We've been asked to build a robotic lawn mower for a large garden-tool company that will sell it under its own name. It must work without a buried wire. Their customers have lawns of up to 1,500 m² and want them cut once through in 24 hours, at night and under trees too, with nothing installed in the garden but the dock. Volume is 20,000 a year. They reopen the price every year, so aim for a factory cost of €430 and keep what we buy easy to source elsewhere.

It runs on 18 V, 1.5 hours to a charge at a mean draw of 60 W. Cutting height is set from the app, 35 to 90 mm. Along a wall the blades must reach to within 40 mm of the machine's own widest point; one side is enough. It has to manage 45% slopes and roots 35 mm high, be hosed down (IP66) and keep working at 40 °C. One person must be able to carry it, so 18 kg at most. It must meet EN 50636-2-107, and the blades must stop within 2 s when somebody hits stop or picks it up. Their dock exists already. Its roof takes a machine 620 mm long, 450 wide and 270 high, which backs in. Two sprung charging fingers, 10 mm thick, stick 70 mm out of the dock's back wall, 138 mm apart and 90 mm above the ground. They give 21 V and 4.3 A.

We're plastics moulders with an assembly hall; metal parts come from outside. Our presses take nothing longer than 500 mm, and the line has nobody to spare for fitting or adjusting.

# The design

I measure from the ground under the middle of the drive axle: x to the rear, y to the right, z up. Loads are worked with a design mass of 16.2 kg.

**1. What the lawn asks**
- A 200 mm cut at 0.37 m/s covers 0.2 × 0.37 × 3,600 = 266 m² an hour, or about 400 m² a charge.
- The pack is 18 V × 5 Ah = 90 Wh, which is 1.5 h at 60 W. Recharging takes at least 5 / 4.3 = 1.2 h.
- That makes up to nine cycles a day, or about 3,600 m² before overlap, turns and the slow end of each charge. Half may be lost.
- A 45% slope pulls with 16.2 × 9.81 × sin 24.2° = 65 N. I add 16 N for rolling in grass.

**2. Finding the way under trees and at night**
- A satellite receiver wants open sky and often a mast. A camera alone fails in the dark. I use a bought 3D lidar with a stereo camera for what lies ahead.
- The lidar leans 15° forward to see the ground in front. To the rear, a line of sight square to its axis rises 15° and clears the controls, which need about 13°.
- Both sit on one bent aluminium bracket, so their alignment comes from one piece and nobody adjusts it.

**3. Two driven wheels**
- Each wheel needs 81 N × 0.098 m / 2 = 4.0 N m on the slope. The geared hub motors give 4.5 N m rated and 8 N m peak.
- Four driven wheels would hold better downhill. Two more motors at 1.33 kg each bring the machine to about 18.5 kg even without casters, and add two drives to the cost. I take two rear wheels and two casters.
- Even with all the weight on the driven wheels, a 45% slope needs a grip of 0.45. The TPU tyres therefore carry spikes 14.5 mm high.

**4. Reaching the edge**
- A centred disc that comes within 40 mm of the side would be 307 mm across. It cuts half as much again per metre, while sensing and computing leave only 45 W of the 60 W for blades and wheels.
- A disc fixed off-centre would be cheaper, but its blades would always run close to one side.
- So a 200 mm disc slides 60 mm to the left when it is needed. Otherwise its blades stay 86 mm inside the skirt.
- The head runs on two hardened 8 mm rails. A Tr8 x 2 screw moves it at 16 mm/s, and rubber rings end the stroke.

**5. Setting the height and riding over roots**
- A vertical screw above the head needs 90 + 70 + 55 + 25 = 240 mm for cutting height, head, travel and gearbox. That leaves 30 mm for nut, roof, covers and controls, and its guides would slide in clippings.
- Two 145 mm arms, one above the other, keep the disc level and turn in bushes. The disc moves 13 mm fore and aft over the range.
- I allow 45 N at the head, which is 45 × 145 / 46 = 142 N at the lift nut. With friction of 0.2 the screw needs about 0.15 N m; the worm gearmotor gives 0.28.
- The yoke only rests on the nut. Skids with a 28° ramp can therefore push the head up over a root.

**6. Keeping feet from the blades**
- Three free-swinging blades sit on a steel disc at 2,500 rpm. The shield's lip reaches 4.5 mm below them.
- With the disc shifted, the blades come within 26 mm of the skirt's side. A steel guard with 7 mm slots travels under them on that side.

**7. One stiff casting, one moulded lid**
- The tub carries axles, casters, cutter and covers. Glass-filled polypropylene is about twelve times less stiff than aluminium, so an unribbed 4 mm plate would have to be 9 mm thick. The tub is die cast in A380.
- The lid carries little, so the cost aim makes it moulded PP-GF30. Eighteen screws squeeze its silicone seal by 24%.
- Each hub axle rises into a slot that takes its flats, and a steel bar draws it home across a 0.3 mm gap. This is meant to need no fitting.

**8. Covers that fit the presses**
- One cover from nose to tail would be about 525 mm long. I divide it into shell, deck, hood and rear cover. The longest moulding is the lid, at about 470 mm.
- The skirt is the bumper. It hangs on four rubber mounts and gives 10 mm rearward; a Hall sensor reads how far and which way.

**9. Stopping**
- The stop key opens two normally closed switches, so a broken lead stops the mower too. One cuts the supply of the high-side gates and the other tells the controller to brake.
- When the mower is lifted, each caster drops 8 mm and its magnet leaves a switch.

**10. Dock, heat and leads**
- Nickel-plated brass contacts hang at y ±69, from z 78.5 to 102.5. The dock's fingers reach them through the carrying handle's opening.
- The main board and the computer lie in the sealed tub between the wheels, and the computer has a finned heat sink. With the sink alone I estimate the processor at 48 K above the air, so it would slow down above about 37 °C. A flat aluminium strap, 16 mm wide and 1.5 mm thick, therefore leads part of its heat to a boss on the cast tub.
- Wheel leads leave through the axles to sealed sockets in the floor. Cutter leads hang in loops, and nose leads enter by two grommets in the lid.

**Making**
- Die cast A380: tub and lift arms, with bearing bores reamed afterwards.
- Moulded ASA: outer covers, for sun. Only the shell is painted.
- Moulded PP-GF30: lid, hatch, rims, motor cup, blade shield, caster wheels.
- Moulded TPU: tyres, stretched over a ridge on their rims.
- Galvanised sheet: lift bracket, carriage and side guard, blanked; the first two are then bent along straight lines.
- Stainless 420, hardened: blades, rails, caster stems.
- Bought: motors, pack, lidar, camera, computer, switches. One bush serves all 16 plain bearings, and one Hall switch serves four places.

**Assembly and service**
1. Fit bushes, sockets and contacts to the tub.
2. Build the cutter module on its bracket and screw it in from below; add the shield.
3. Fit boards, heat strap and seal, plug the leads with the lid held up, and screw it down.
4. Add sensors, nose band, casters and arch trims.
5. Fit the deck with its controls, then shell, skirt and rear cover.
6. Clamp in the finished wheels.
7. Add disc, side guard, battery and hatch.

A blade comes off with one screw, the pack with four and a wheel with four.

**Check against the brief**
- 1,500 m² in 24 h: met by calculation, with half the time lost.
- No wire, at night and under trees: to be tested; the lidar needs neither light nor open sky.
- 18 V, 60 W, 1.5 h: to be checked with the wheel brakes asked for below, which draw current to stay open. Without them a new, full pack just meets it by calculation. But the dock's 21 V, less the charging diode's drop, won't quite fill it, and an aged pack runs shorter. There is no reserve, so a larger pack and its room have to be worked out.
- Cutting height 35 to 90 mm: met, 30 to 100 by motor; the app isn't shown.
- Within 40 mm of the widest point: met, 33.5 mm from the wheel cap, on the left.
- 45% slope: missed. Uphill the motors have the torque, and the grip is to be tested. Nose down and across I estimate about 20° (36%), because weight leaves the driven wheels or moves to one side. The controller must bar steeper runs of these two kinds in its map, which it doesn't do yet. Does the buyer accept 36% there, or more than 18 kg for four driven wheels? There is no holding brake either, so a mower switched off on a slope can roll into someone: each hub motor needs a brake that closes without power and holds 65 × 18 / 16.2 × 0.098 / 2 = 3.5 N m at the wheel, for a machine of the full 18 kg. Whether one fits inside the motor must still be checked.
- 35 mm roots: missed where their sides are steep, to be tested elsewhere. Square steps above about 20 mm will probably stop the casters. A steep-sided root may too, so they need larger wheels, of a size still to be worked out, and a place further forward: swung back, the left one now clears the shifted cutter by only about 4 mm. The dock leaves 620 − 553 = 67 mm for the longer nose.
- Size: met, 553 × 387 × 234 mm of 620 × 450 × 270.
- Mass: met, with a design mass of 16.2 kg of 18. This list's changes may add 1.8 kg at most.
- IP66: to be tested.
- 40 °C: not shown yet. The processor may be 37 + 48 − 40 = 45 K above the air. The sink then gives off 7 × 45 / 48 = 6.6 W of the computer's 7 W, which leaves 0.4 W for the strap. Its 48 mm have 48 / (0.138 × 16 × 1.5) = 14.5 K/W. With 12 more for boss and joints, and a tub 15 K above the air, it carries (45 − 15) / 26.5 = 1.1 W. That puts the processor only about 4 K under its limit, on estimates, so a thicker strap is to be worked out. So is the pack's cooling: lithium-ion cells usually charge only up to 45 °C, and the tub may reach 55.
- EN 50636-2-107 and the 2 s stop: missed when it is lifted by its rear handle, because the casters then leave the ground last. The blades would spin till then, so the drive wheels need a lift sensor too; how their clamped axles can give way for it has to be worked out. The standard also asks for a tilt sensor, which the main board must get. All else here is to be tested, and above all that lift with the sensor in place. The model that follows has none of this list's changes yet; both sensors and the wheel brakes hold up its release.
- Dock: met on a hard floor; a finger has 4.5 mm to spare below the contact's bend and 6.5 mm above its lower end. The spikes can sink further into turf, so the buyer must say whether the dock has a floor.
- 500 mm presses: met, 470 mm at most.
- No fitting on the line: not shown; the cast axle slots leave about 0.1 mm of play, and their tolerances must be worked out.
- Bought parts easy to source elsewhere: met for bearings, bushes and screws; a second source for the motors, pack, lidar, camera and computer is still to be found.
- 20,000 a year: casting and moulding suit it; press and line hours are still to be worked out.
- €430: not costed; quotes for that volume are needed before release. Two driven wheels, the moulded lid, the small disc and the repeated bought parts serve it.
- Also to be tested: the 3 mm cheeks of the axle slots under 8 N m peaks.

design.py (build123d, millimetres) builds the pieces and their assembly, and ends with product, the parts list, where each made piece names the folder of its shop programs. Its other words: bodies: what moves as one, the first standing still; joins: how the copies of a body hold; joints: a tree, each at 0 in the pose drawn; stops: copies that meet at the end of a range; loops: pins that close a linkage; couples: gears, screws, belts and cables; followers: pushed along until they touch; rolls: how it runs on the floor; springs: their two ends; cables: drawn only; order: each copy with the way it comes from, and how far; show: about six seconds of the product at work; along: threaded on before the wire is fixed; yearly: how many are made in a year; spec: the ratings, loads, sizes and flows of such a product; drives: what moves each axis; tools: tool points with their payload. Part 1 of 4:

FILE: design.py
"""Wire-free robotic lawn mower with lidar, hub motors and a blade disc that lifts and shifts to the left.

x points to the rear and y to the mower's right; the origin is on the ground under the middle of the rear axle.
An outline is a list of corners (x, y, radius). Covers and chassis are drawn where they stand in the mower.
"""
import functools
import math

from build123d import *


# Mouldings and their screws
WALL, THIN = 3.0, 2.5
DRAFT = math.tan(math.radians(1))
SCREW, SCREW_L, PILOT, CLEAR, BOSS = 3.5, 13, 2.7, 3.9, 7.4
SMALL, SMALL_L, SMALL_PILOT, SMALL_CLEAR, SMALL_BOSS = 2.9, 9.5, 2.3, 3.3, 6.2
CAST_PILOT, CAST_SMALL_PILOT, LID_PILOT = 3.1, 2.6, 2.9  # the same screws in the die casting and in the glass-filled lid

# Plan of the nose at the shell's crease: the skirt, band and chassis follow it
NOSE = [(-351, 173, 205), (-424.5, 125.4, 56), (-446.6, 0, 560)]
CREASE_Z, SHELL_Z, PANEL_Z = 160, 158, 119

# Top shell
FLANK = [(150, [(-50, 181, 0), (-353, 182, 210), (-431, 130, 58), (-454, 0, 570)]),
         (195, [(-50, 149, 0), (-338, 131, 190), (-405, 90, 42), (-422, 0, 380)]),
         (232, [(-50, 103, 0), (-324, 74, 190), (-383, 48, 22), (-394, 0, 150)])]
ROOF_X, ROOF_STEP = -455, 57
ROOF = [(155, 3), (180, 5), (199.5, 6), (213.5, 7), (219.5, 6), (222, 3), (222.5, 1.5), (222.5, 1)]  # crown, and its drop 120 to the side
SHELL_SIDE = [(-470, SHELL_Z, 0), (-301, SHELL_Z, 0), (-283, PANEL_Z, 8), (-146, PANEL_Z, 10), (-133, CREASE_Z, 0), (-83, 204, 0), (-72, 236, 0), (-470, 236, 0)]
PEDESTAL_Z = 221
PEDESTAL = [(221, 0, 43, 159, 20), (219, 0.28, 45.5, 161.5, 22), (217, 0.48, 50, 164.5, 26), (215, 0.61, 58, 168.5, 33), (211, 0.69, 70, 170.5, 44)]  # height at y = -94, tilt, half length, reach, corner
SHELL_POSTS = [(-180, 146, 172), (-180, -146, 202), (-268, 147, 164), (-268, -147, 164), (-402, 72, 160), (-402, -72, 160)]
STRIP_X, STRIP_Z, STRIP_H, STRIP_T, SIDE_LEAN = (-305, -211), 152.5, 8, 4.2, 0.05
STRIP_Y = NOSE[0][1] + (CREASE_Z - STRIP_Z) * SIDE_LEAN
LIDAR_AT, LIDAR_TILT, LIDAR_R, LIDAR_FOOT = (-343.5, 0, 205), 15, 22.5, 33

# Skirt and nose band
SKIRT_Z, SKIRT_EDGE, SKIRT_TOP, SKIRT_OUT, SKIRT_END = 54, 104, 123, 12, -109
SKIRT_AHEAD, SKIRT_STEP = 5, (-294, 165, 117.5)  # the bumper gives 10 rearward before the camera pod is met, and 6 sideways under the side panels
SKIRT_NOTCH = [(-470, 40, 0), (-340, 40, 0), (-348, SKIRT_Z, 0), (-372, 90, 6), (-470, 90, 0)]
COMB_TEETH, COMB_END = 27, -376
BUFFERS, BUFFER_D, BUFFER_H = [(-158, 147), (-340, 133)], 15, 15
BUMP_X, MAGNET_D, MAGNET_H = -378, 6, 3
BAND_Z, BAND_LEDGE, BAND_IN, BAND_END, BAND_RIBS = 124.5, 146, 8, -276, 116
BAND_SCREWS = [(-300, 148), (-394, 113)]
LAMP_Y, LAMP_Z, LAMP_H = (66, 110), 151.6, 3.9
BROW_Y, BROW_NOTCH = range(51, 112, 10), (6, 155)  # the notches over the lamps: width and foot
POD = [(40, 131, 5), (43, 160, 8), (32, 174, 6)]
POD_X, POD_BACK, POD_SCREW_Y, CAMERA_Z = -445, -409, 32, 150
POD_WINDOW = [(29, 137, 4), (34, 157, 4), (28, 164, 4)]

# Deck, round panel and trim frame
DECK_Z, DECK_TOP, MOAT_Z = 204, 221, 212
DOME_X, DOME_R, DOME_TOP = -178, 90, 232
DECK = [(67, 60, 14), (22, 101, 30), (DOME_X - 98, 101, 97)]
DOME_POSTS = [(DOME_X - 56, 52), (DOME_X + 56, 52)]
DECK_EARS = [(-95, 111), (-170, 111)]
DECK_POSTS = [(-12, 79), (44, 58)]
PANEL_ROOM, ROOM_WALL, PANEL_HATCH = [(-24.5, 81.5, 8), (-102, 81.5, 8)], 2.4, [(-32, 74, 4), (-76, 74, 4)]  # the dry room under the keys, and its way into the lid
ROOM_GROMMETS, ROOM_GROMMET = [(PANEL_ROOM[0][0] - ROOM_WALL / 2, -60, 90), (-84, ROOM_WALL / 2 - PANEL_ROOM[0][1], 0)], (10, 7, 4)  # place and turn; width, height and bore
DIAL_SEAL = (6.5, 2, 10.2)  # O-ring on the encoder's 7 mm bush: inside, cord and seat
FRAME_X, FRAME_HALF, FRAME_Y, FRAME_TOP, FRAME_SPLIT = -172.5, 40, (-157, 34), 232, -52
FRAME_POSTS = [(FRAME_X + dx, y) for dx in (-30, 30) for y in (-116, -138)]
LIGHT_AT, LIGHT_L = (FRAME_X, -102.5, FRAME_TOP - 6), 93
DIAL_X, DIAL_D, DIAL_TOP, DIAL_FLUTES = -56, 31, 234, 48
KEYS, KEY_SIZE, KEY_MAT = [(DIAL_X + dx, dy) for dx in (-11.5, 11.5) for dy in (-33, 33)], (13, 10), (42, 17, 4)
RAIN_AT, RAIN_GAP = (-52, -73), 7
STOP, STOP_RECESS = [(38, 43, 6), (-2, 67, 6), (-19, 48, 6)], [(48, 47, 8), (-2.5, 71, 8), (-21, 49, 7)]
STOP_TOP, STOP_SWING = 229, 4.6
STOP_PIVOT, STOP_ARM_Y, STOP_PIN_D, KEY_FLANGE = (48, 215.7), 24, 4, 217.2
STOP_SPRINGS, STOP_SWITCH_AT, STOP_SWITCH, SWITCH_PEGS, PLUNGER = (8, 36), (22, 14), (14, 5.4, 7), (4.5, 2.6), (2, 9.6, 2.6)  # the plunger's diameter, height and stroke

# Hood, rear cover, fenders and arch trims
SEAM_Z, HOOD_TOP, HOOD_EDGE, HOOD_RIBS = 174, 200, [(-49.8, 160, 0), (-53, 210, 0)], 25
REAR_HALF, REAR_R = 106, 26
REAR_FACE = [(56, 87), (108, 80), (SEAM_Z, 75)]  # height, x
HOOD_POST = (55, 78, 170)
HANDLE, HANDLE_BEVEL = [(101, 78, 2), (82, 109, 12)], [(92, 86, 2), (80, 119, 14)]
COVER_SCREWS, COVER_TAB_Z, HANDLE_X = [(53, 55), (35, 94)], 124, 62
GRILLE_Z, GRILLE_SIZE, GRILLE_X, GRILLE_CELLS = 141.5, (126, 27), 70, 8
FENDER_X, FENDER_Y, FENDER_ARC, FENDER_LIP = (-71, 67), (103, 125, 172), (203, 224.5, 208.5), 7
FENDER_SCREWS = [(x, 92) for x in (-40, -14, 12)]
TRIM = [(-145, PANEL_Z, 0), (-114, PANEL_Z, 0), (-101, 160, 12), (-68, 189, 0), (-74.5, 202, 0), (-81, 201, 0), (-132, 159.5, 0)]
ARCH_WALL = [(6.5, 106.6), (-38.8, 106.6), (-52.6, 134)]  # closes the wheel arch under the hood
TRIM_POSTS = [(-121, 150, 151), (-105, 146, 164)]

# Drive wheels
WHEEL_R, TREAD_R, RIM_R, WHEEL_Y, WHEEL_W, CLEATS = 98, 83.5, 78, 186, 42, 24
TYRE_KEYS, TYRE_GRIP, TYRE_RIDGE = 12, 0.4, 1.2
NOTCH_R, SPIKES = 86.5, [(-7.5, 0.5), (-WHEEL_W / 2, 0), (7.5 - WHEEL_W, 0)]  # each spike's place across the tread, and its lean
CAP_R, CAP_LOBE, CAP_SEAT, CAP_SCREWS = 45, 65, 7, (55, 3, 90)
HUB_D, HUB_L, HUB_FACE, HUB_SCREWS = 85, 66, 10, (30, 6)  # the hub motor, and how far its face lies inside the wheel's
AXLE_D, AXLE_FLATS, CLAMP_GAP, CLAMP_Y, CLAMP_SCREWS = 12, 10, 0.3, (61, 100), [(x, y) for x in (-11.5, 11.5) for y in (66.5, 94.5)]
CLAMP_SIZE, CLAMP_HOLE, CLAMP_TAP = (35, 39, 6), 4.5, (11.5, 14)  # flat bar; depth of the M4 thread and of its drill

# Die-cast chassis tub and moulded lid
PLATE_Z, PLATE_TOP, FLOOR_Z, BAY_Z, RIM_Z, ROOF_Z = 134, 138, 104, 56, 128, 189
PLATE_REAR, PLATE_IN = [(64, 101, 24), (7, 101, 0), (7, 107, 0), (-39, 107, 10), (-55, 139, 6), (-94, 139, 3), (-96, 158, 4)], 15
BOX = [(41, 85, 14), (-70.5, 85, 10)]
BAY = [(30.5, 57, 8), (-62.5, 57, 8)]
WELL, WELL_Z = [(-82, 119, 4), (-261, 119, 16)], 185
WELL_HATCH = [(-111, -22, 8), (-111, 72, 8), (-215, 72, 8), (-215, -22, 8)]
LID = [(44, 88, 18), (-55, 88, 10), (-72, 132, 18), (-276, 132, 26), (-318, 48, 14), (-396, 48, 19)]
LID_Z, LID_TOP, LID_REAR, LID_NOSE, SEAL = 144, 201, 192, 154, 3.8
LID_SCREWS = [(52.5, 34), (23, 96.5), (-28, 96.5), (-56, 116), (-139, 140.5), (-225, 140.5), (-301, 101), (-340, 56.5), (-404.5, 24)]
LID_GROMMETS = [(-322, -14, LID_NOSE), (-345, 22, LID_NOSE)]
GROMMET, LEAD_SOCKET = (16, 6.2, 20), (16, 16.3, 20)  # hole, bore and flange; a sealed motor socket's thread, hole and reach with its plug
WHEEL_SOCKET, BATTERY_HOLE = (-52, 67.5), (-44, 0)
BATTERY, BATTERY_Z, HATCH_SCREWS = (84.5, 105.5, 43), 59, [(33.9, 35), (-65.9, 35)]
CONTACT_Y, CONTACT_X, CONTACT_SIZE, CONTACT_SCREW, INSULATOR = 69, (23.5, 41), (18, 24, 1.5), (29, 4.5), (1.5, 5.5)
SPEAKER_AT, VENT_AT, ANTENNA_AT = (-205, -76), (6, 50), (-55, -59)
LEAD_PLUG, LAMP_PLUG_AT, LIGHT_PLUG_AT = (24, 8, 6), (-385, 60), (FRAME_X, -77)  # in-line plugs of the lamps and the status light

# Boards and sensors
BOARD_T = 1.6
MAIN_AT, MAIN_SIZE, MAIN_HOLES = (-13, 0, 121), (94, 140), [(x, y) for x in (-42, 42) for y in (-50, 50)]
SOCKETS = {"right wheel": (0, 63), "left wheel": (0, -63), "blade": (-41, 0), "shift": (-43, 34), "lift": (-43, -34), "panel": (-33, -66), "right nose": (-33, 66), "left nose": (-30, -58), "stop": (-29, -50),
           "lidar": (-42, -58), "bump": (-31, 58), "charge": (41, 24), "battery": (41.5, -2), "thermistor": (43, 36), "computer": (43, -24)}  # on the main board
PANEL_SOCKETS = {"main": (-38, -26), "rain": (-53, -44), "light": (-71, -12)}
COMPUTER_HOLES, COMPUTER_LIFT, SINK = [(x, y) for x in (-24.5, 24.5) for y in (-29, 29)], 25, (68, 48, 33)
STRAP_T, STRAP_SCREW = 1.5, (-73, -16, MAIN_AT[2] + COMPUTER_LIFT + 2 * BOARD_T + 2.4)  # the boss is level with the processor's top
STRAP = [(1, -24, 2), (1, 13, 2), (-27, 13, 2), (-27, -8, 3), (-77, -8, 3), (-77, -24, 3)]  # passes between the leads of the blade and lift motors
PANEL_TOP, PANEL_AT, PANEL_SIZE, SWITCH_H, ENCODER_H = 209.6, (-54, 0), (50, 100), 5, 6.5
PANEL_SCREWS = [(x, y) for x in (-72, -34) for y in (-45, 45)]
RAIN_PINS = [(RAIN_AT[0] + dx, RAIN_AT[1]) for dx in (-RAIN_GAP / 2, RAIN_GAP / 2)]
HALL_SIZE, HALL_POSTS, HALL_Z, BUMP_Z = (38, 18), 15, 156, 141
HALL_SWITCH, SWITCH_HOLES = (30, 11, 3.5), 11.5  # potted, with a lead
SENSOR_Z, SENSOR_STEP, SENSOR_T, SENSOR_FACE, SENSOR_END = 163, 182, 2, -415.5, -281
SENSOR_SCREWS = [(-386, 24, SENSOR_Z - SENSOR_T), (-288, 22, SENSOR_STEP - SENSOR_T)]
LIDAR_SCREWS, CAMERA_SCREW_Y = (22, 4, 45), 18

# Casters
CASTER_AT, CASTER_R, CASTER_W, CASTER_TRAIL, CASTER_DROP, CASTER_RIDGE = (-374, 88), 38, 24, 20, 8, 0.7
FORK_Z, FORK_IN, FORK_OUT, TOWER_Z, STEM_Z = (80, 84, 99), 13.5, 17, 103, (81, 149)
BEARING, BUSH = (6, 19, 6), (10, 15, 5.5)  # ball bearing 626; flanged bush for 8 mm: outside, flange, length
CASTER_SEAT = BEARING[1] - 0.08  # bored, to grip the bearing
CLIP = (6, 12, 0.7)  # E-clip DIN 6799: groove, outside, thickness

# Cutter lift, shift and disc
CUT_RANGE, CUT_HEIGHT, SHIFT = (30, 100), 60, 60
PIVOT_X, PIVOT_Z, ARM_L, ARM_GAP, ARM_Y, ARM_H = -95, 129, 145, 34, (99, 110), 16
RAIL_UP, RAIL_AHEAD, ROD_D, RAIL_HALF, PIVOT_HALF = 38, 42, 8, 111, 117.5  # the lower rail, from the blades and from the disc's axis
LEAD, NUT_REACH, TRUNNION_D, TRUNNION_Y, YOKE_SEAT, YOKE_MAGNET, GUIDE_BACK, GUIDE_D, GUIDE_L = 2, 46, 5, (7.5, 12.5), -4, 7, 18, 6, 54
BRACKET_Z, BRACKET_T, BRACKET_X, CHEEK = 183, 3, (-84, -223), (-116, 111.6, 119)
BRACKET_SCREWS, BRACKET_SOCKETS = [(-138, -36), (-198, -46), (-152, 86), (-212, 86), (-152, -86)], [(-150, 58), (-190, 58)]
GEARBOX_SCREWS = [(x, y) for x in (-25, 8) for y in (-9, 9)]
CARRIAGE_Y, CARRIAGE_X, CARRIAGE_T, FIN_Y, SHIFT_SCREWS, NUT_SCREWS = (-96.8, 36.8), (-17, 14, 28), 2, 23, (13.5, 2, 150), 10.5  # the carriage's inner faces; its web and the ends of its cheeks
LIFT_HOME, SHIFT_HOME = -15, 21  # the home switches, along x from their lead screws
CUP_R, CUP_Z, CUP_EARS, BLADE_MOTOR, MOTOR_SCREW_R = 31.5, (20, 66), (36, 2, 60), (56, 40), 22
BLADE_NUT = (7.1, 6)  # self-clinching standoff M4: outside and length
CUT_D, BLADE_R, BLADE, DISC_R, DISC_Z, DISC_T, DISC_SCREWS, SHIELD_R = 200, 76, (35, 18, 0.6), 86, 8, 2, (10.5, 3, 60), 105
LIP_Z, BRIM_Z, SKID_R, SKIDS, SKID_PITCH = -4.5, 10.5, 128, 17, 11
SKID_RAMP, SKID_NOSE = 28, 2  # degrees; the steep end under the brim
GUARD_T, GUARD_BARS, GUARD_BAR, GUARD_SCREWS = 2, range(3, 9), 4, (108, (238, 302, 338))  # the bars lie behind these skids, counted from the middle to the left


def arm_angle(height):
    """How far the lift arms rise from level at a cutting height."""
    return math.degrees(math.asin((height + RAIL_UP - PIVOT_Z) / ARM_L))


def nut_height(height):
    return PIVOT_Z + ARM_GAP + NUT_REACH * math.tan(math.radians(arm_angle(height)))


def both(half):
    """A whole outline from its half at y >= 0."""
    return [*half, *((x, -y, r) for x, y, r in reversed(half) if y)]


def across(half):
    """A whole outline from its half at x >= 0, bottom to top."""
    return [*half, *((-x, y, r) for x, y, r in reversed(half))]


def pairs(points):
    """Each place, and its twin on the left side."""
    return [(p[0], side * p[1], *p[2:]) for p in points for side in (1, -1)]


def ring(radius, count, start=0):
    return [(radius * math.cos(a), radius * math.sin(a)) for a in (math.radians(start + 360 * k / count) for k in range(count))]


def oblong(length, width, radius=0, at=(0, 0)):
    return [(at[0] + i * length / 2, at[1] + j * width / 2, radius) for i, j in ((1, -1), (1, 1), (-1, 1), (-1, -1))]


def nose(rear, ahead=0):
    """The nose's outline, closed square at x = rear."""
    return both([(rear, NOSE[0][1], 0), *[(x - ahead, y, r) for x, y, r in NOSE]])


def moved(corners, inset):
    """An anticlockwise outline with every side moved inward."""
    points, out = [Vector(x, y) for x, y, _ in corners], []
    for k, (_, _, r) in enumerate(corners):
        a, b = (points[k] - points[k - 1]).normalized(), (points[(k + 1) % len(points)] - points[k]).normalized()
        p = points[k] + Vector(-a.Y - b.Y, a.X + b.X) * (inset / (1 + a.dot(b)))
        out.append((p.X, p.Y, r and max(r - math.copysign(1, a.cross(b).Z) * inset, 0.4)))
    return out


def contour(corners, inset=0.0):
    """The sketch of an outline with its corners rounded."""
    corners = moved(corners, inset)
    points, arcs, edges = [Vector(x, y) for x, y, _ in corners], [], []
    for k, (_, _, r) in enumerate(corners):
        p = points[k]
        a, b = (p - points[k - 1]).normalized(), (points[(k + 1) % len(points)] - p).normalized()
        half = math.radians(a.get_angle(b)) / 2
        arcs.append((p - a * r * math.tan(half), p + (b - a).normalized() * r * (1 / math.cos(half) - 1), p + b * r * math.tan(half)) if r else (p, None, p))
    for k, (start, middle, end) in enumerate(arcs):
        edges.append(Edge.make_line(arcs[k - 1][2], start))
        if middle is not None:
            edges.append(Edge.make_three_point_arc(start, middle, end))
    return Face(Wire(edges))


def sections(corners, *levels, plane=Plane.XY):
    """An outline's sketch at each (height, inset)."""
    return [plane.offset(z) * contour(corners, inset) for z, inset in levels]


def skin(sketches, ruled=True):
    return Solid.make_loft([s.outer_wire() for s in sketches], ruled)


def stack(corners, *levels, plane=Plane.XY):
    """The drafted solid through an outline's sections."""
    return skin(sections(corners, *levels, plane=plane))


def slab(profile, y0=-200, y1=200, inset=0.0):
    """A side profile (x, z) drawn across from y0 to y1."""
    return Solid.extrude(Plane.XZ.offset(-y0) * contour(profile, inset), (0, y1 - y0, 0))


def common(first, *others):
    for other in others:
        first = Part(Compound([first]).wrapped) & other
        first = Compound(first.solids())
    return first


def peg(at, tip, root, d, draft=DRAFT / 2, plane=Plane.XY):
    """A round boss or core pin, d across at its tip, that widens toward its root."""
    way = math.copysign(1, root - tip)
    base = Plane(plane.from_local_coords((at[0], at[1], tip)), x_dir=plane.x_dir, z_dir=plane.z_dir * way)
    return Solid.make_cone(d / 2, d / 2 + abs(root - tip) * draft, abs(root - tip), base) if draft else Solid.make_cylinder(d / 2, abs(root - tip), base)


def bore(at, z0, z1, d, plane=Plane.XY):
    return peg(at, z0, z1, d, 0, plane)


def pilot(at, mouth, end, d, plane=Plane.XY):
    """The cored hole in which a screw forms its thread."""
    return peg(at, end, mouth, d - 0.1, plane=plane)


def web(a, b, tip, root, t, plane=Plane.XY, draft=0.55 * DRAFT):
    """A drafted rib from a to b, t thick at its root."""
    a, b = Vector(*a[:2]), Vector(*b[:2])
    at = Plane(plane.from_local_coords((a + b) / 2), x_dir=plane.from_local_coords(b - a) - plane.origin, z_dir=plane.z_dir)
    return stack(oblong((b - a).length, t), (root, 0), (tip, abs(root - tip) * draft), plane=at)


def bent(path, t, r):
    """The outline of a strip, t thick, on the left of a path, bent to an inner radius r."""
    points = [Vector(*p) for p in path]
    ways = [(b - a).normalized() for a, b in zip(points, points[1:])]
    near, far = [], []
    for p, a, b in zip(points, [ways[0], *ways], [*ways, ways[-1]]):
        turn = a.cross(b).Z
        q = p + Vector(-a.Y - b.Y, a.X + b.X) * (t / (1 + a.dot(b)))
        near.append((p.X, p.Y, 0 if abs(turn) < 1e-9 else r + t * (turn > 0)))
        far.append((q.X, q.Y, 0 if abs(turn) < 1e-9 else r + t * (turn < 0)))
    return near + far[::-1]


def section_of(*points):
    """The half section (radius, z) of a round piece, as a sketch to revolve."""
    return Face(Wire.make_polygon([(r, 0, z) for r, z in points]))


def tapped_hole(d, drill, thread, depth):
    """A blind tapped hole from z = 0 upward, which ends in the drill's point."""
    return Solid.revolve(section_of((0, 0), (d / 2, 0), (d / 2, thread), (drill / 2, thread), (drill / 2, depth), (0, depth + 0.3 * drill)), 360, Axis.Z)


def tower(at, top, root):
    """A hollow pillar in which a screw sits, and the room that is cored out of it."""
    return peg(at, top, root, 12.4, 1.5 * DRAFT), peg(at, top - WALL, root - 1, 7.6, 1.5 * DRAFT)


def stations(corners, inset, end, count):
    """Evenly spaced places, each with x along the outline and y inward, on the part of it that lies beyond x = end[0] in the direction end[1]."""
    x, way = end
    part = contour(corners, inset).split(Plane.YZ.offset(x), Keep.TOP if way > 0 else Keep.BOTTOM)
    path = Wire([edge for edge in part.edges() if abs(edge.center().X - x) > 0.01])
    turn = 1 if path.tangent_at(0.5).Y * way > 0 else -1
    return [Plane(path.position_at(t), x_dir=path.tangent_at(t) * turn, z_dir=(0, 0, 1)) for t in (k / (count - 1) for k in range(count))]


# ---------------------------------------------------------------- top shell

LIDAR_PLANE = Plane(LIDAR_AT).rotated((0, -LIDAR_TILT, 0))
OPENING = both([(-40, 103, 0), (DOME_X - 100, 103, 99)])


@functools.cache
def shell_body(wall=0.0):
    """The shell's outer body, or with a wall the room inside it."""
    sides = stack(nose(-56 + 2 * wall), (CREASE_Z - 50 - wall, wall - 50 * SIDE_LEAN), (CREASE_Z + 70, wall + 70 * SIDE_LEAN))
    flank = skin([Pos(0, 0, z - 0.75 * wall) * contour(both(half), 0.68 * wall) for z, half in FLANK], ruled=False)
    sides -= Solid.make_box(500, 400, 100, Plane((-500, -200, FLANK[0][0] + 1))) - flank
    arcs = []
    for k, (crown, drop) in enumerate(ROOF):
        x, top = ROOF_X + k * ROOF_STEP, crown - 1.04 * wall
        a, b = Vector(x, -200, top - 2.8 * drop), Vector(x, 200, top - 2.8 * drop)
        arcs.append(Wire([Edge.make_three_point_arc(a, (x, 0, top), b), *Wire.make_polygon([b, (x, 200, 90), (x, -200, 90), a], close=False).edges()]))
    bevel = stack(OPENING, (216.5 - 1.2 * wall, 4), (231.5 - 1.2 * wall, -26), plane=Plane((7, 0, 2)).rotated((0, -2, 0)))
    body = common(sides, Solid.make_loft(arcs)) - bevel
    rings = []
    for k, (z, tilt, half, reach, corner) in enumerate(PEDESTAL):
        stretch = math.hypot(1, tilt)
        plane = Plane((FRAME_X, -94, z - wall * (1 if k == 0 else 0.6 + 0.15 * k)), x_dir=(1, 0, 0), z_dir=(0, -tilt, 1))
        near, far = 2 * wall, (94 - reach) * stretch
        rings.append(plane * contour([(half, far, corner), (half, near, 0), (-half, near, 0), (-half, far, corner)], wall * (1 - 0.1 * k) if k else wall))
    collar = Solid.make_cone(47, 26.5, 15, LIDAR_PLANE.offset(-15 - 1.2 * wall))
    ramp = stack(oblong(30, 15, 3, (FRAME_X + 52, -112)), (210 - wall, 0.5 * wall - 5.6), (224.5 - wall, 2.5 + 0.5 * wall))
    return body + skin(rings, ruled=False) + collar + ramp


def make_top_shell():
    with BuildPart() as shell:
        add(shell_body())
        add(shell_body(WALL).cut(*[peg(p, p[2], 225, BOSS) - peg(p, p[2] + 26, p[2], PILOT - 0.3) for p in SHELL_POSTS]), mode=Mode.SUBTRACT)
        add(slab(SHELL_SIDE), mode=Mode.INTERSECT)
        loft(sections(oblong(20, 30, 0, (FRAME_X + FRAME_HALF - 9.8, -115)), (PEDESTAL_Z, 0), (240, -0.4)), ruled=True, mode=Mode.SUBTRACT)
        loft(sections(OPENING, (190, -0.5), (240, 0.4)), ruled=True, mode=Mode.SUBTRACT)
        loft(sections(oblong(60, 2 * POD[1][0] - 2, 5, (POD_BACK - 30.5, 0)), (150, -2.4), (190, -1)), ruled=True, mode=Mode.SUBTRACT)
        add([peg(LIDAR_AT, 220, 185, 2 * LIDAR_R + 2), *[bore(p, 215, 225, SMALL_CLEAR) for p in FRAME_POSTS]], mode=Mode.SUBTRACT)
    return shell.part


def make_side_strip():
    """Lies on z = 0, its length along x."""
    with BuildPart() as strip:
        loft(sections(oblong(STRIP_X[1] - STRIP_X[0], STRIP_H, 1.5), (0, 0), (STRIP_T - 1.2, 0.15), (STRIP_T, 1.1)), ruled=True)
    return strip.part


# ---------------------------------------------------------------- skirt and nose

SKIRT_PLAN = nose(-60, SKIRT_AHEAD)


def skirt_body(wall=0.0):
    """The skirt's outer body, or with a wall the room inside it."""
    slope, (x, y, z) = SKIRT_TOP - SKIRT_EDGE, SKIRT_STEP
    body = stack(SKIRT_PLAN, (SKIRT_Z - 4 - wall, wall - SKIRT_OUT - 1.4), (SKIRT_EDGE - 0.41 * wall, wall - SKIRT_OUT), (SKIRT_TOP - wall, slope - SKIRT_OUT + 0.41 * wall))
    steps = [stack(oblong(300, 40, 0, (x + 150, side * (y + 20))), (z - wall, -1.5 * wall), (SKIRT_TOP + 1, -0.2 - 1.5 * wall)) for side in (1, -1)]
    return common(body, slab([(-470, 30, 0), (SKIRT_END + 1 - wall, 30, 0), (SKIRT_END - 3 - wall, 130, 0), (-470, 130, 0)])).cut(*steps)


def make_skirt():
    tabs = [stack(oblong(20, 60, 9.5, (x, y + math.copysign(20, y))), (SKIRT_TOP - WALL, 0), (SKIRT_TOP, 0.1)) for x, y in pairs(BUFFERS)]
    tabs.append(stack(oblong(70, 18, 8.5, (BUMP_X - 26, 0)), (SKIRT_TOP - WALL, 0), (SKIRT_TOP, 0.1)))
    teeth = [web((0, -15), (0, 4), SKIRT_Z + 2, SKIRT_TOP, 3.2, plane) for plane in stations(SKIRT_PLAN, 0, (COMB_END, -1), COMB_TEETH)]
    fence = stack(SKIRT_PLAN, (SKIRT_Z + 4, 2.9), (SKIRT_TOP, 2.2)) - stack(SKIRT_PLAN, (SKIRT_Z, 5), (SKIRT_TOP + 1, 5.7))
    fence = common(fence, slab([(-470, 40, 0), (COMB_END + 1, 40, 0), (COMB_END + 8, 130, 0), (-470, 130, 0)]))
    teeth = common(fence.fuse(*teeth), stack(SKIRT_PLAN, (SKIRT_Z, -2), (86, -8), (89, -10), (SKIRT_TOP + 1, -12)))
    with BuildPart() as skirt:
        add(skirt_body())
        add(skirt_body(WALL) - teeth, mode=Mode.SUBTRACT)
        add(stack(nose(-60), (30, 9.5), (SKIRT_TOP + 1, 11)).cut(*tabs), mode=Mode.SUBTRACT)
        add(slab(SKIRT_NOTCH) - stack(SKIRT_PLAN, (30, -8), (92, -8.9)), mode=Mode.SUBTRACT)
        split(bisect_by=Plane.XY.offset(SKIRT_Z))
        add(peg((BUMP_X, 0), SKIRT_TOP + 9, SKIRT_TOP - 1, MAGNET_D + 4))  # holds the bump magnet
        add([bore((BUMP_X, 0), SKIRT_TOP + 9 - MAGNET_H, SKIRT_TOP + 10, MAGNET_D + 0.1), peg((BUMP_X, 0), SKIRT_TOP + 4, SKIRT_TOP - WALL, 5.5),
             *[bore(p, SKIRT_TOP - WALL, SKIRT_TOP, 4.4) for p in pairs(BUFFERS)], *[peg(p, SKIRT_TOP - THIN, SKIRT_TOP - WALL, 9, 0.3) for p in pairs(BUFFERS)]], mode=Mode.SUBTRACT)
    return skirt.part


def band_cuts():
    """The room for the camera pod, and the step under the shell's side panels and strips."""
    strip = STRIP_Z - STRIP_H / 2 - 0.3
    end = [(BAND_END, 110, 0), (-100, 110, 0), (-100, 190, 0), (STRIP_X[0] - 1, 190, 0), (STRIP_X[0] - 0.3, strip, 0), (-297.1, strip, 0), (-294.7, BAND_LEDGE - 3, 0), (BAND_END - 2, BAND_LEDGE - 3, 0)]
    return [stack(oblong(60, 2 * POD[1][0] + 1, 0, (-440, 0)), (POD[0][1] - 0.5, 2.2), (SHELL_Z + 1, -0.3)), slab(end)]


def lamp_windows():
    return [stack(oblong(LAMP_Y[1] - LAMP_Y[0] + 0.1, LAMP_H + 0.1, 0, (side * sum(LAMP_Y) / 2, LAMP_Z)), (-410, 0), (-470, -0.6), plane=Plane.YZ) for side in (1, -1)]


def make_nose_band():
    plan = nose(-200)
    ribs = [stack(oblong(2.8, 4, 0, (0, 0.2)), (BAND_LEDGE + 1, 0), (BAND_Z + 0.6, 0.45), plane=plane) for plane in stations(plan, BAND_IN - 0.4, (BAND_END - 6, -1), BAND_RIBS)]
    tabs = [web(p, (p[0] - 24 * (p[0] < -350), p[1] * 1.2), BAND_Z + WALL, BAND_Z, 13) + peg(p, BAND_Z + WALL, BAND_Z, 14) for p in pairs(BAND_SCREWS)]
    width, foot = BROW_NOTCH
    notches = [stack(oblong(60, width, 0, (-430, side * y)), (foot, 0.1), (SHELL_Z, -0.1)) - stack(plan, (foot - 1, -2.2), (SHELL_Z + 1, 1)) for y in BROW_Y for side in (1, -1)]
    with BuildPart() as band:
        loft(sections(plan, (BAND_Z, BAND_IN), (BAND_LEDGE, BAND_IN - 0.6), (BAND_LEDGE + 0.6, -2), (SHELL_Z - 0.4, -0.6)), ruled=True)
        add(ribs)
        add(stack(plan, (BAND_Z - 1, BAND_IN + 2.6), (BAND_LEDGE + 2.8, BAND_IN + 2), (BAND_LEDGE + 3.2, 1.9), (SHELL_Z + 1, 1.6)).cut(*tabs), mode=Mode.SUBTRACT)
        add(band_cuts(), mode=Mode.SUBTRACT)
        add([*lamp_windows(), *notches, *[bore(p, BAND_Z, BAND_Z + WALL, CLEAR) for p in pairs(BAND_SCREWS)]], mode=Mode.SUBTRACT)
    return band.part


LAMP_BACK = Plane((-424.3, sum(LAMP_Y) / 2, 0), x_dir=(0.22, 1, 0), z_dir=(1, -0.22, 0))


def make_lamp_lens():
    """A light guide on the right, about z = 0, tapered like its window; turned over, it serves on the left."""
    half = LAMP_H / 2
    with BuildPart() as lens:
        loft(sections(nose(-200), (-half - 1, -4.8), (0, -6), (half + 1, -4.8)), ruled=True)
        loft(sections(oblong(60, LAMP_Y[1] - LAMP_Y[0], 0, (-430, sum(LAMP_Y) / 2)), (-half - 1, 0.12), (0, 0), (half + 1, 0.12)), ruled=True, mode=Mode.INTERSECT)
        add(slab([(-410, -half, 0), (-410, half, 0), (-470, half + 0.6, 0), (-470, -half - 0.6, 0)]), mode=Mode.INTERSECT)
        split(bisect_by=LAMP_BACK, keep=Keep.BOTTOM)
    return lens.part


def pod_body(wall=0.0):
    return stack(across(POD), (POD_BACK + wall + 3, wall - 0.2), (POD_X + 6 + 0.4 * wall, wall + 1.6), (POD_X + wall, 4.2 + 0.7 * wall), plane=Plane.YZ)


POD_SIDE = [(-460, 120, 0), (-425, 120, 0), (-425, 140, 0), (POD_BACK, 168, 0), (POD_BACK, 190, 0), (-460, 190, 0)]


def make_camera_pod():
    posts = pairs([(0, POD_SCREW_Y)])
    room = pod_body(THIN).cut(stack(across(POD_WINDOW), (POD_X, -2), (POD_X + 7.5, -1.6), plane=Plane.YZ), *[peg((y, CAMERA_Z - 4), SENSOR_FACE, POD_X, SMALL_BOSS, plane=Plane.YZ) for _, y in posts])
    with BuildPart() as pod:
        add(pod_body())
        add(slab(POD_SIDE), mode=Mode.INTERSECT)
        add(common(pod_body(THIN / 2), stack(across(POD), (POD_X, 0), (SENSOR_FACE, 0), plane=Plane.YZ), Compound([peg((y, CAMERA_Z - 4), SENSOR_FACE, POD_X, SMALL_BOSS, plane=Plane.YZ) for _, y in posts])))
        add(room, mode=Mode.SUBTRACT)
        loft(sections(across(POD_WINDOW), (POD_X - 1, -0.6), (POD_X + 5, 1), plane=Plane.YZ), ruled=True, mode=Mode.SUBTRACT)
        loft(sections(oblong(50, 17, 4, (0, CAMERA_Z)), (POD_X + 4, 0), (POD_X + 9, 0.2), plane=Plane.YZ), ruled=True, mode=Mode.SUBTRACT)
        add([pilot((y, CAMERA_Z - 4), SENSOR_FACE, SENSOR_FACE - 19, SMALL_PILOT, Plane.YZ) for _, y in posts], mode=Mode.SUBTRACT)
        add([stack(oblong(14, 2.6, 1, (-421, 5.5 * k)), (172.3, 0.3), (176, 0)) for k in range(-4, 5)], mode=Mode.SUBTRACT)  # vents
    return pod.part


def make_camera_window():
    with BuildPart() as window:
        extrude(contour(across([(y, z - CAMERA_Z, r) for y, z, r in POD_WINDOW]), 1.3), 1.5)
    return window.part


# ---------------------------------------------------------------- deck and controls

def frame_plan():
    return [(FRAME_X + FRAME_HALF, FRAME_Y[0], 18), (FRAME_X + FRAME_HALF, FRAME_Y[1], 8), (FRAME_X - FRAME_HALF, FRAME_Y[1], 8), (FRAME_X - FRAME_HALF, FRAME_Y[0], 18)]


def deck_body(wall=0.0):
    body = stack(both(DECK), (DECK_Z - wall, wall), (DECK_TOP - 3 - 0.8 * wall, wall + 0.8), (DECK_TOP - wall, 15 + 0.2 * wall))
    moat = peg((DOME_X, 0), MOAT_Z - wall, 230, 2 * (DOME_R + 4 + wall), 0.12) + stack(oblong(200, 260, 0, (DOME_X - 64, 0)), (MOAT_Z - wall, -wall), (230, -wall - 6))
    return body - moat


def grommet_notch(length, grow=0.0):
    """The notch in the panel room's wall, which runs along x, about the middle of its lower edge."""
    width, height, _ = ROOM_GROMMET
    return slab([(-width / 2 - grow, 0, 0), (width / 2 + grow, 0, 0), (width / 2 - 0.5 + grow, height + grow, 2), (0.5 - width / 2 - grow, height + grow, 2)], -length / 2, length / 2)


def make_deck():
    under = DECK_TOP - WALL
    posts = [*[peg(p, HOOD_TOP, DECK_TOP, BOSS) for p in pairs(DECK_POSTS)], *[peg(p, PANEL_TOP, DECK_TOP, SMALL_BOSS) for p in PANEL_SCREWS]]
    guide = stack(both(STOP), (KEY_FLANGE, -3), (DECK_TOP, -3.1))
    room = stack(both(PANEL_ROOM), (DECK_Z, 0.15), (DECK_TOP, 0)) - stack(both(PANEL_ROOM), (DECK_Z - 1, ROOM_WALL - 0.15), (DECK_TOP + 1, ROOM_WALL))
    notches = [Pos(x, y, DECK_Z) * Rot(0, 0, turn) * grommet_notch(ROOM_WALL + 1) for x, y, turn in ROOM_GROMMETS]
    with BuildPart() as deck:
        add(deck_body())
        add(deck_body(WALL).cut(guide, room.cut(*notches)), mode=Mode.SUBTRACT)
        add(common(Compound(posts), Solid.make_box(400, 300, 30, Plane((-300, -150, under + 0.5 - 30)))))
        add([stack(oblong(14, 19, 6.5, (x, y - math.copysign(2.5, y))), (DECK_Z, 0), (DECK_Z + WALL, 0.1)) - deck_body(WALL / 2) for x, y in pairs(DECK_EARS)])
        add([stack(mat, (under - 4, -1.4), (under + 1, -1.5)) - stack(mat, (under - 5, 0.15), (under + 2, 0.25)) for _, y in KEYS[:2] for mat in [oblong(*KEY_MAT, (DIAL_X, y))]])  # grip the keypads
        add(peg((DIAL_X, 0), DECK_TOP + 2.4, DECK_TOP - 1, 14.6, 2 * DRAFT))  # the dial seal's seat
        loft(sections(both(STOP), (under - 2, -0.6), (DECK_TOP + 1, -0.45)), ruled=True, mode=Mode.SUBTRACT)
        loft([*sections(both(STOP), (DECK_TOP - 1.5, -0.3)), *sections(both(STOP_RECESS), (DECK_TOP + 0.2, 0))], ruled=True, mode=Mode.SUBTRACT)
        add([bore((DOME_X, 0), MOAT_Z - 4, MOAT_Z + 1, 136), peg((DIAL_X, 0), DECK_TOP - 1, DECK_TOP + 3, DIAL_SEAL[2]), bore((DIAL_X, 0), under - 1, DECK_TOP, 7.4),
             *[stack(oblong(*KEY_SIZE, 3.5, p), (under - 1, -0.35), (DECK_TOP + 1, -0.25)) for p in KEYS],
             *[bore(p, DECK_Z, DECK_Z + WALL, CLEAR) for p in pairs(DECK_EARS)], *[bore(p, MOAT_Z - 4, MOAT_Z + 1, SMALL_CLEAR) for p in pairs(DOME_POSTS)],
             *[pilot(p, HOOD_TOP, under, PILOT) for p in pairs(DECK_POSTS)], *[pilot(p, PANEL_TOP, under + 0.8, SMALL_PILOT) for p in PANEL_SCREWS]], mode=Mode.SUBTRACT)
        add(peg(RAIN_AT, DECK_TOP - 0.8, DECK_TOP + 1, 13, 1.2), mode=Mode.SUBTRACT)  # rain sensor's dish
        add([bore(p, under - 1, DECK_TOP, 2.94) for p in RAIN_PINS], mode=Mode.SUBTRACT)
        add([bore(p, MOAT_Z - 4, MOAT_Z + 1, 6) for p in pairs([(DOME_X, DOME_R - 1)])], mode=Mode.SUBTRACT)  # drains
    return deck.part


def dome_body(wall=0.0):
    with BuildPart() as dome:
        with BuildSketch(Plane.XZ):
            with BuildLine():
                r, top = DOME_R - wall, DOME_TOP - wall
                Polyline((0, top), (0, MOAT_Z - wall), (r, MOAT_Z - wall), (r - 0.4, 221 - 0.6 * wall), (DOME_R - 6 - 0.4 * wall, 223.5 - wall))
                TangentArc((0, top), (DOME_R - 6 - 0.4 * wall, 223.5 - wall), tangent=(1, 0))
            make_face()
        revolve()
    return Pos(DOME_X, 0) * Rot(0, 0, -90) * dome.part


def make_round_panel():
    with BuildPart() as panel:
        add(dome_body())
        add(dome_body(THIN).cut(*[peg(p, MOAT_Z, DOME_TOP, SMALL_BOSS) for p in pairs(DOME_POSTS)], Solid.make_box(300, 300, 9, Plane((-330, -150, 0)))), mode=Mode.SUBTRACT)
        loft(sections(frame_plan(), (PEDESTAL_Z - 0.4, -0.4), (DOME_TOP + 2, -0.15)), ruled=True, mode=Mode.SUBTRACT)
        add([pilot(p, MOAT_Z, MOAT_Z + 9.5, SMALL_PILOT) for p in pairs(DOME_POSTS)], mode=Mode.SUBTRACT)
    return panel.part


FRAME_WINDOW = oblong(2 * FRAME_HALF - 12, FRAME_Y[1] - FRAME_SPLIT - 8, 4, (FRAME_X, (FRAME_Y[1] + FRAME_SPLIT) / 2 - 2))


def trough(wall=0.0):
    """The hollow in the frame's overhang, in which the light strip lies."""
    y0, y1 = FRAME_Y[0] + 5, FRAME_SPLIT - 2
    mouth = [(FRAME_X + 35, y0, 13), (FRAME_X + 35, y1, 2), (FRAME_X - 35, y1, 2), (FRAME_X - 35, y0, 13)]
    floor = [(FRAME_X + 8, y0 + 2, 3), (FRAME_X + 8, y1 - 1, 1), (FRAME_X - 8, y1 - 1, 1), (FRAME_X - 8, y0 + 2, 3)]
    return skin([Pos(0, 0, FRAME_TOP - 6 - wall) * contour(floor, -0.8 * wall), Pos(0, 0, FRAME_TOP - 0.8 - wall) * contour(mouth, -1.2 * wall), Pos(0, 0, FRAME_TOP + 1) * contour(mouth, -0.3 - 1.2 * wall)])


def make_trim_frame():
    room = stack(frame_plan(), (PEDESTAL_Z - 1, THIN), (FRAME_TOP - THIN, THIN + 0.4))
    with BuildPart() as frame:
        loft(sections(frame_plan(), (PEDESTAL_Z, 0), (FRAME_TOP - 1, 0.5), (FRAME_TOP, 1.5)), ruled=True)
        add(room.cut(trough(THIN), stack(FRAME_WINDOW, (FRAME_TOP - 4, -1.5), (FRAME_TOP, -1.7)), *[peg(p, PEDESTAL_Z, FRAME_TOP, SMALL_BOSS) for p in FRAME_POSTS]), mode=Mode.SUBTRACT)
        add([trough(), stack(FRAME_WINDOW, (FRAME_TOP - 1.8, 0), (FRAME_TOP + 1, -0.2))], mode=Mode.SUBTRACT)
        add([stack(FRAME_WINDOW, (PEDESTAL_Z, 4.8), (FRAME_TOP, 5)), stack(oblong(7, LIGHT_L - 10, 1, LIGHT_AT), (PEDESTAL_Z, 0), (FRAME_TOP, 0.2)), *[pilot(p, PEDESTAL_Z, PEDESTAL_Z + 7.3, SMALL_PILOT) for p in FRAME_POSTS]], mode=Mode.SUBTRACT)
    return frame.part


def make_frame_window():
    with BuildPart() as window:
        loft(sections(FRAME_WINDOW, (0, 0.2), (1.8, 0.3), (2.6, 3)), ruled=True)
    return window.part


def make_light_strip():
    with BuildPart() as strip:
        loft(sections(oblong(12, LIGHT_L, 1.5), (0, 0), (3.2, 0.15), (4.2, 1.1)), ruled=True)
    return strip.part


def make_dial():
    """Stands on z = 0; its socket takes the 6 mm flatted shaft of an EC11 encoder and seats on its end, 1.5 clear of the bush."""
    height, seat = DIAL_TOP - DECK_TOP - 1, PANEL_TOP + ENCODER_H + 15 - DECK_TOP - 1
    with BuildPart() as dial:
        add(peg((0, 0), height - 1.2, 0, DIAL_D - 0.6, 0.03))
        add(peg((0, 0), height, height - 1.2, DIAL_D - 3, 1))
        add([peg(p, 1.5, height, 1.4, 2 * DRAFT) for p in ring(DIAL_D / 2 + 0.45, DIAL_FLUTES)], mode=Mode.SUBTRACT)
        add(peg((0, 0), height - THIN, 0, DIAL_D - 5, 0.03) - peg((0, 0), 2.6, height, 10), mode=Mode.SUBTRACT)
        add(peg((0, 0), height - 0.5, height + 0.5, DIAL_D - 10, 1), mode=Mode.SUBTRACT)
        add(common(peg((0, 0), seat, 0, 5.91), stack(oblong(10, 10, 0, (-3.54, 0)), (0, -0.09), (height, 0.02))), mode=Mode.SUBTRACT)
    return dial.part


def make_keypad():
    """Two keys on one mat, about z = 0 at the deck's underside; its rim stands on the board and is squeezed against the deck."""
    keys, foot, mat = [(x - DIAL_X, 0) for x, y in KEYS if y > 0], PANEL_TOP - DECK_TOP + WALL, oblong(*KEY_MAT)
    with BuildPart() as pad:
        loft(sections(mat, (foot, 0.1), (-0.8, 0), (1, 0.1)), ruled=True)
        add([stack(mat, (foot, 1.5), (-0.8, 1.7)), stack(mat, (0, 1.7), (1, 1.3))], mode=Mode.SUBTRACT)
        add([stack(oblong(*KEY_SIZE, 3.5, p), (0, 0), (WALL + 1.2, 0.15), (WALL + 2, 1.2)) for p in keys])
        add([*[peg(p, foot + SWITCH_H + 0.2, -0.5, 4) for p in keys], web((0, -7.5), (0, 7.5), foot, -0.5, 2.4)])  # plungers and middle foot
    return pad.part


def make_stop_key():
    """Swings on two pins behind it, so that a push anywhere on it opens both stop switches."""
    x, foot = STOP_PIVOT
    crown = [(35, 39, 2), (-3, 50, 2), (-11, 46, 2)]
    body = lambda wall: skin([Pos(0, 0, foot - wall) * contour(both(STOP), wall), Pos(0, 0, DECK_TOP + 2 - 0.5 * wall) * contour(both(STOP), wall + 0.2), Pos(0, 0, STOP_TOP - wall) * contour(both(crown), 0.4 * wall)])
    seats, fingers = pairs([STOP_SPRINGS]), [peg(p, HOOD_TOP + PLUNGER[1], STOP_TOP - 1, 3.6) for p in pairs([STOP_SWITCH_AT])]
    arms = [web((STOP[0][0] - 2, y), (x + 2.5, y), z, foot, 4) for y in (-STOP_ARM_Y, STOP_ARM_Y) for z in (foot - 3.5, KEY_FLANGE - 0.1)]
    with BuildPart() as key:
        add(body(0))
        loft(sections(both(STOP), (foot, -2.6), (KEY_FLANGE, -2.5)), ruled=True)
        add(body(THIN).cut(*[peg(p, foot, STOP_TOP, 5.6) for p in seats]), mode=Mode.SUBTRACT)
        add([*arms, *fingers, *[bore(STOP_PIVOT, side * (STOP_ARM_Y - 2.2), side * (STOP_ARM_Y + 5.5), STOP_PIN_D, Plane.XZ) for side in (1, -1)]])
        add([peg(p, STOP_TOP - THIN, foot, 2.2) for p in seats], mode=Mode.SUBTRACT)
    return key.part


# ---------------------------------------------------------------- rear

def rear_plan(x, front=-20):
    return both([(x, REAR_HALF, REAR_R), (front, REAR_HALF + (x - front) * DRAFT, 0)])


def hood_body(wall=0.0):
    side = [(-90, 150, 0), (90, 150, 0), (90, 169, 0), (57, 189, 0), (24, HOOD_TOP, 0), (-90, HOOD_TOP, 0)]
    body = common(stack(rear_plan(REAR_FACE[-1][1], -80), (SEAM_Z - wall, wall), (HOOD_TOP + 5, wall + 0.8)), slab(side, inset=wall))
    neck = stack(both([*DECK[:2], (-70, DECK[1][1], 0)]), (SEAM_Z + 2, wall + 8), (HOOD_TOP - wall, wall + 8.8))
    return body + neck

def make_hood():
    ribs = [stack(oblong(3.6, 4.4, 0, (0, 0.3)), (SEAM_Z + 8, 0), (DECK_Z - 0.5, 0.6), plane=plane) for plane in stations(both(DECK), 8.4, (22, 1), HOOD_RIBS)]
    posts = [*[peg(p, p[2], HOOD_TOP + 2, BOSS) for p in pairs([HOOD_POST])], *[peg(p, HOOD_TOP - 12.5, HOOD_TOP + 2, BOSS) for p in pairs(FENDER_SCREWS)]]
    x, z = STOP_PIVOT
    pressed = slab([(-20, 190, 0), (x, 190, 0), (x, z, 0), (-20, z - (x + 20) * math.tan(math.radians(STOP_SWING)), 0)])
    stops = [web((3, y), (17, y), z, HOOD_TOP - 1, 2.2) for y in (-58, 58)]
    cradles = [web((x - 5.5, y), (x + 5.5, y), z + 1.2, HOOD_TOP - 1, 2.6) for y in (-STOP_ARM_Y - 3.7, STOP_ARM_Y + 3.7)]
    slot = stack(oblong(STOP_PIN_D + 0.3, 80, 0, (x, 0)), (z - STOP_PIN_D / 2 - 0.1, 0), (z + 2, -0.06))
    with BuildPart() as hood:
        add(hood_body())
        add(ribs)
        add(hood_body(THIN).cut(*posts), mode=Mode.SUBTRACT)
        add([peg(p, p[2], SEAM_Z + 1, BOSS) for p in pairs([HOOD_POST])])
        add(slab([(-100, 160, 0), *HOOD_EDGE, (-100, 210, 0)]), mode=Mode.SUBTRACT)
        loft(sections(both(PANEL_ROOM), (HOOD_TOP - 4, -4.4), (HOOD_TOP + 1, -4)), ruled=True, mode=Mode.SUBTRACT)
        add([*[peg(p, HOOD_TOP + 5, HOOD_TOP - 1, 5.6) for p in pairs([STOP_SPRINGS])], common(Compound(stops), pressed), *[cradle - slot for cradle in cradles]])  # the stop key's spring seats, stops and bearings
        add([*[pilot(p, p[2], p[2] + 14, PILOT) for p in pairs([HOOD_POST])], *[pilot(p, HOOD_TOP, HOOD_TOP - 13, PILOT) for p in pairs(FENDER_SCREWS)], *[bore(p, HOOD_TOP - 4, HOOD_TOP, CLEAR) for p in pairs(DECK_POSTS)],
             *[peg(p, HOOD_TOP + 3, HOOD_TOP - 3, 2.4) for p in pairs([STOP_SPRINGS])], *[bore((x + dx, y), HOOD_TOP - 4, HOOD_TOP, SWITCH_PEGS[1] - 0.1) for x, y in pairs([STOP_SWITCH_AT]) for dx, _ in ring(SWITCH_PEGS[0], 2)]], mode=Mode.SUBTRACT)
    return hood.part


def cover_body(wall=0.0):
    (z0, x0), middle, (z1, x1) = REAR_FACE
    return skin([Pos(0, 0, z) * contour(rear_plan(x), wall) for z, x in ((z0 - 8 - wall, x0 + 1), middle, (z1 + 6 + wall, x1 - 0.5))])


def handle_opening(grow=0.0):
    return stack(across(HANDLE), (HANDLE_X - 20, 0.7 - grow), (76, -grow), (92, -0.4 - grow), plane=Plane.YZ)


def make_rear_cover():
    grille = oblong(*GRILLE_SIZE, 5, (0, GRILLE_Z))
    sleeve = common(handle_opening(WALL), stack(oblong(180, 60, 0, (0, 95)), (HANDLE_X, 0), (95, -0.6), plane=Plane.YZ))
    tabs = [stack(oblong(14 if abs(y) < 80 else 17, WALL, 0, (y if abs(y) < 80 else y + math.copysign(2.2, y), COVER_TAB_Z - WALL / 2)), (x - 6, 0.06), (x + 44, -0.42), plane=Plane.YZ) for x, y in pairs(COVER_SCREWS)]
    tabs += [stack(oblong(2, 11, 0, (y + dy, COVER_TAB_Z - 7.5)), (x - 4, 0.1), (x + 44, -0.36), plane=Plane.YZ) for x, y in pairs(COVER_SCREWS[:1]) for dy in (-5.7, 5.7)]  # ribs that carry the handle's pull
    with BuildPart() as cover:
        add(cover_body())
        add(cover_body(WALL).cut(sleeve, *tabs, stack(grille, (GRILLE_X - THIN, -1.5), (85, -5), plane=Plane.YZ)), mode=Mode.SUBTRACT)
        add(slab([(8, REAR_FACE[0][0] + 6, 0), (100, REAR_FACE[0][0] - 1, 0), (100, SEAM_Z - 0.1, 0), (8, SEAM_Z - 1.2, 0)]), mode=Mode.INTERSECT)
        add([handle_opening(), stack(across(HANDLE_BEVEL), (REAR_FACE[1][1] - 2.2, 10.4), (REAR_FACE[1][1] + 1, 0), plane=Plane.YZ)], mode=Mode.SUBTRACT)
        loft(sections(grille, (GRILLE_X, 1.6), (82, -1), plane=Plane.YZ), ruled=True, mode=Mode.SUBTRACT)
        add(stack(oblong(106, 13, 2, (0, 66)), (80, 0.5), (92, 0), plane=Plane.YZ) - cover_body(0.8), mode=Mode.SUBTRACT)  # finger rest on the bar
        add([bore(p, COVER_TAB_Z - 5, COVER_TAB_Z + 2, CLEAR) for p in pairs(COVER_SCREWS)], mode=Mode.SUBTRACT)
    return cover.part


def make_rear_grille():
    """Lies on z = 0, its length along x."""
    pitch = (GRILLE_SIZE[0] - 9) / GRILLE_CELLS
    cells = [oblong(pitch - 1.4, GRILLE_SIZE[1] - 9, 4, ((k - (GRILLE_CELLS - 1) / 2) * pitch, 0)) for k in range(GRILLE_CELLS)]
    with BuildPart() as grille:
        loft(sections(oblong(*GRILLE_SIZE, 5), (0, 1.9), (2, 2)), ruled=True)
        add([stack(cell, (2, 0), (4.5, 0.2)) for cell in cells])
        add([stack(cell, (1.6, 2.2), (5, 1.8)) for cell in cells], mode=Mode.SUBTRACT)
    return grille.part


def fender_roof(drop):
    """All that lies under the fender's top, lowered by drop."""
    (x0, x1), flat, rows = FENDER_X, HOOD_TOP + WALL, []
    for y, heights in ((70, (flat,) * 3), (FENDER_Y[0], (flat,) * 3), (FENDER_Y[1], FENDER_ARC), (FENDER_Y[2] + 8, [z - 1.2 for z in FENDER_ARC])):
        a, m, b = (Vector(x, y, z - drop * more) for x, z, more in zip((x0 - 4, (x0 + x1) / 2, x1 + 4), heights, (1.1, 1, 1.1) if y > FENDER_Y[0] else (1, 1, 1)))
        rows.append(Wire([Edge.make_spline([a, m, b], parameters=[0, 0.5, 1]), *Wire.make_polygon([b, (b.X, y, 170), (a.X, y, 170), a], close=False).edges()]))
    return Solid.make_loft(rows, True)


def fender_plan():
    (x0, x1), (y0, _, y1) = FENDER_X, FENDER_Y
    return [(x1, y0 - 4, 0), (x1, y1, 4), (x0, y1, 4), (x0, y0 + 1, 0), (-47, y0 + 1, 0), (-47, 86, 3), (19, 86, 3), (19, y0 - 4, 0)]


def make_right_fender():
    (x0, x1), (y0, _, y1) = FENDER_X, FENDER_Y
    with BuildPart() as fender:
        loft(sections(fender_plan(), (190, -0.4), (230, 0.6)), ruled=True)
        add(fender_roof(0) - fender_roof(FENDER_LIP), mode=Mode.INTERSECT)
        add(common(stack(oblong(x1 - x0, 120, 4, ((x0 + x1) / 2, y1 - 60)), (185, THIN - 0.5), (230, THIN + 0.6)), fender_roof(WALL)), mode=Mode.SUBTRACT)
        add([bore(p, HOOD_TOP - 1, HOOD_TOP + 4, CLEAR) for p in FENDER_SCREWS], mode=Mode.SUBTRACT)
    return fender.part


def make_left_fender():
    with BuildPart() as fender:
        add(make_right_fender().mirror(Plane.XZ))
    return fender.part


def trim_body(wall=0.0):
    """The arch trim's outer body, or with a wall the room under it."""
    section = [(100, 100, 0), (176, 100, 0), (173, CREASE_Z, 0), (168, 210, 0), (100, 210, 0)]
    top = [(TRIM[0][0] - 6.1, 100, 0), (-40, 100, 0), (-40, TRIM[4][1] + 4.1, 0), *TRIM[5:]]
    return common(stack(section, (-170, wall), (-30, wall), plane=Plane.YZ), slab(top, inset=wall))


def trim_vents():
    corners = [(-138 + 2.2 * k, 129 + 7 * k) for k in range(4)]
    return [stack([(x + 6, z, 0), (x + 7, z + 3, 0), (x + 1, z + 3, 0), (x, z, 0)], (-172.6, 0.1), (-200, -0.9), plane=Plane.XZ) for x, z in corners]


def make_right_arch_trim():
    with BuildPart() as trim:
        add(trim_body())
        add(slab(TRIM, 130, 180), mode=Mode.INTERSECT)
        loft(sections(oblong(200, 60, 0, (-100, 166.5)), (110, 1), (210, 0)), ruled=True, mode=Mode.INTERSECT)
        add(common(Compound([peg(p, p[2], 200, BOSS) for p in TRIM_POSTS]), trim_body(1)))
        add(trim_body(THIN).cut(*[peg(p, p[2], 200, BOSS) for p in TRIM_POSTS]), mode=Mode.SUBTRACT)
        loft(sections(oblong(30, 41, 0, (-143, 150.5)), (110, -0.5), (156, 0)), ruled=True, mode=Mode.SUBTRACT)  # clears the skirt and the tub
        add([*[pilot(p, p[2], p[2] + 12, PILOT) for p in TRIM_POSTS], *trim_vents()], mode=Mode.SUBTRACT)
    return trim.part


def make_left_arch_trim():
    with BuildPart() as trim:
        add(make_right_arch_trim().mirror(Plane.XZ))
    return trim.part


# ---------------------------------------------------------------- drive wheels: the axis is z, outward, and the rim's face lies at z = 0

def lobes():
    """The cap's outline of six lobes, the first along y."""
    lobe = [(18, 49.5, 2), (13.5, CAP_LOBE - 1.2, 2), (0, CAP_LOBE + 0.4, 50), (-13.5, CAP_LOBE - 1.2, 2), (-18, 49.5, 2)]
    return [(p.X, p.Y, r) for k in range(6) for x, y, r in lobe for p in [Vector(x, y).rotate(Axis.Z, 60 * k)]]


def tyre_keys(tight=0.0):
    key = stack(oblong(3, 5, 0, (RIM_R + 0.5, 0)), (-WHEEL_W, 0.2 - 3 * tight), (-WHEEL_W / 2, 3 * tight))
    return [key.rotate(Axis.Z, 360 * (k + 0.25) / TYRE_KEYS) for k in range(TYRE_KEYS)]


def tyre_seat(middle, ends, half, ridge, at=0.0):
    """The corners (radius, z) of a tyre's seat from top to bottom, with the ridge that keeps the tyre on."""
    return [(ends, at + half), (middle, at + ridge), (middle + ridge, at), (middle, at - ridge), (ends, at - half)]


def spike_side(z, lean, foot):
    """The corners (radius, z) of one spike's flanks, from a radius outward and back."""
    share = (WHEEL_R + 1 - foot) / (WHEEL_R + 3 - TREAD_R)
    return [(foot, z + lean * (1 - share) + 2 + 4 * share, 0), (WHEEL_R + 1, z + lean + 2, 0), (WHEEL_R + 1, z + lean - 2, 0), (foot, z + lean * (1 - share) - 2 - 4 * share, 0)]


def make_tyre():
    """Stretched over the rim, whose keys carry the torque and whose ridge keeps it on."""
    tooth = stack([(TREAD_R - 1, -5, 0), (WHEEL_R, -2.1, 0), (WHEEL_R, 2.1, 0), (TREAD_R - 1, 5, 0)], (-WHEEL_W, 0.2), (-WHEEL_W / 2, 0), (0, 0.2))
    notched = [corner for spike in SPIKES for corner in spike_side(*spike, NOTCH_R)]
    side = [spike_side(*SPIKES[0], TREAD_R - 2)[0], *notched[1:-1], spike_side(*SPIKES[-1], TREAD_R - 2)[-1]]
    with BuildPart() as tyre:
        revolve(section_of(*tyre_seat(RIM_R - TYRE_GRIP - 0.4, RIM_R - TYRE_GRIP - 0.2, WHEEL_W / 2, TYRE_RIDGE, -WHEEL_W / 2), (TREAD_R - 1, -WHEEL_W), (TREAD_R - 0.2, 1 - WHEEL_W), (TREAD_R, -WHEEL_W / 2), (TREAD_R - 0.2, -1.2), (TREAD_R - 1.8, 0)))
        with PolarLocations(0, CLEATS):
            add(common(tooth, slab(side, -6, 6)))
        add(tyre_keys(0.07), mode=Mode.SUBTRACT)
    return tyre.part
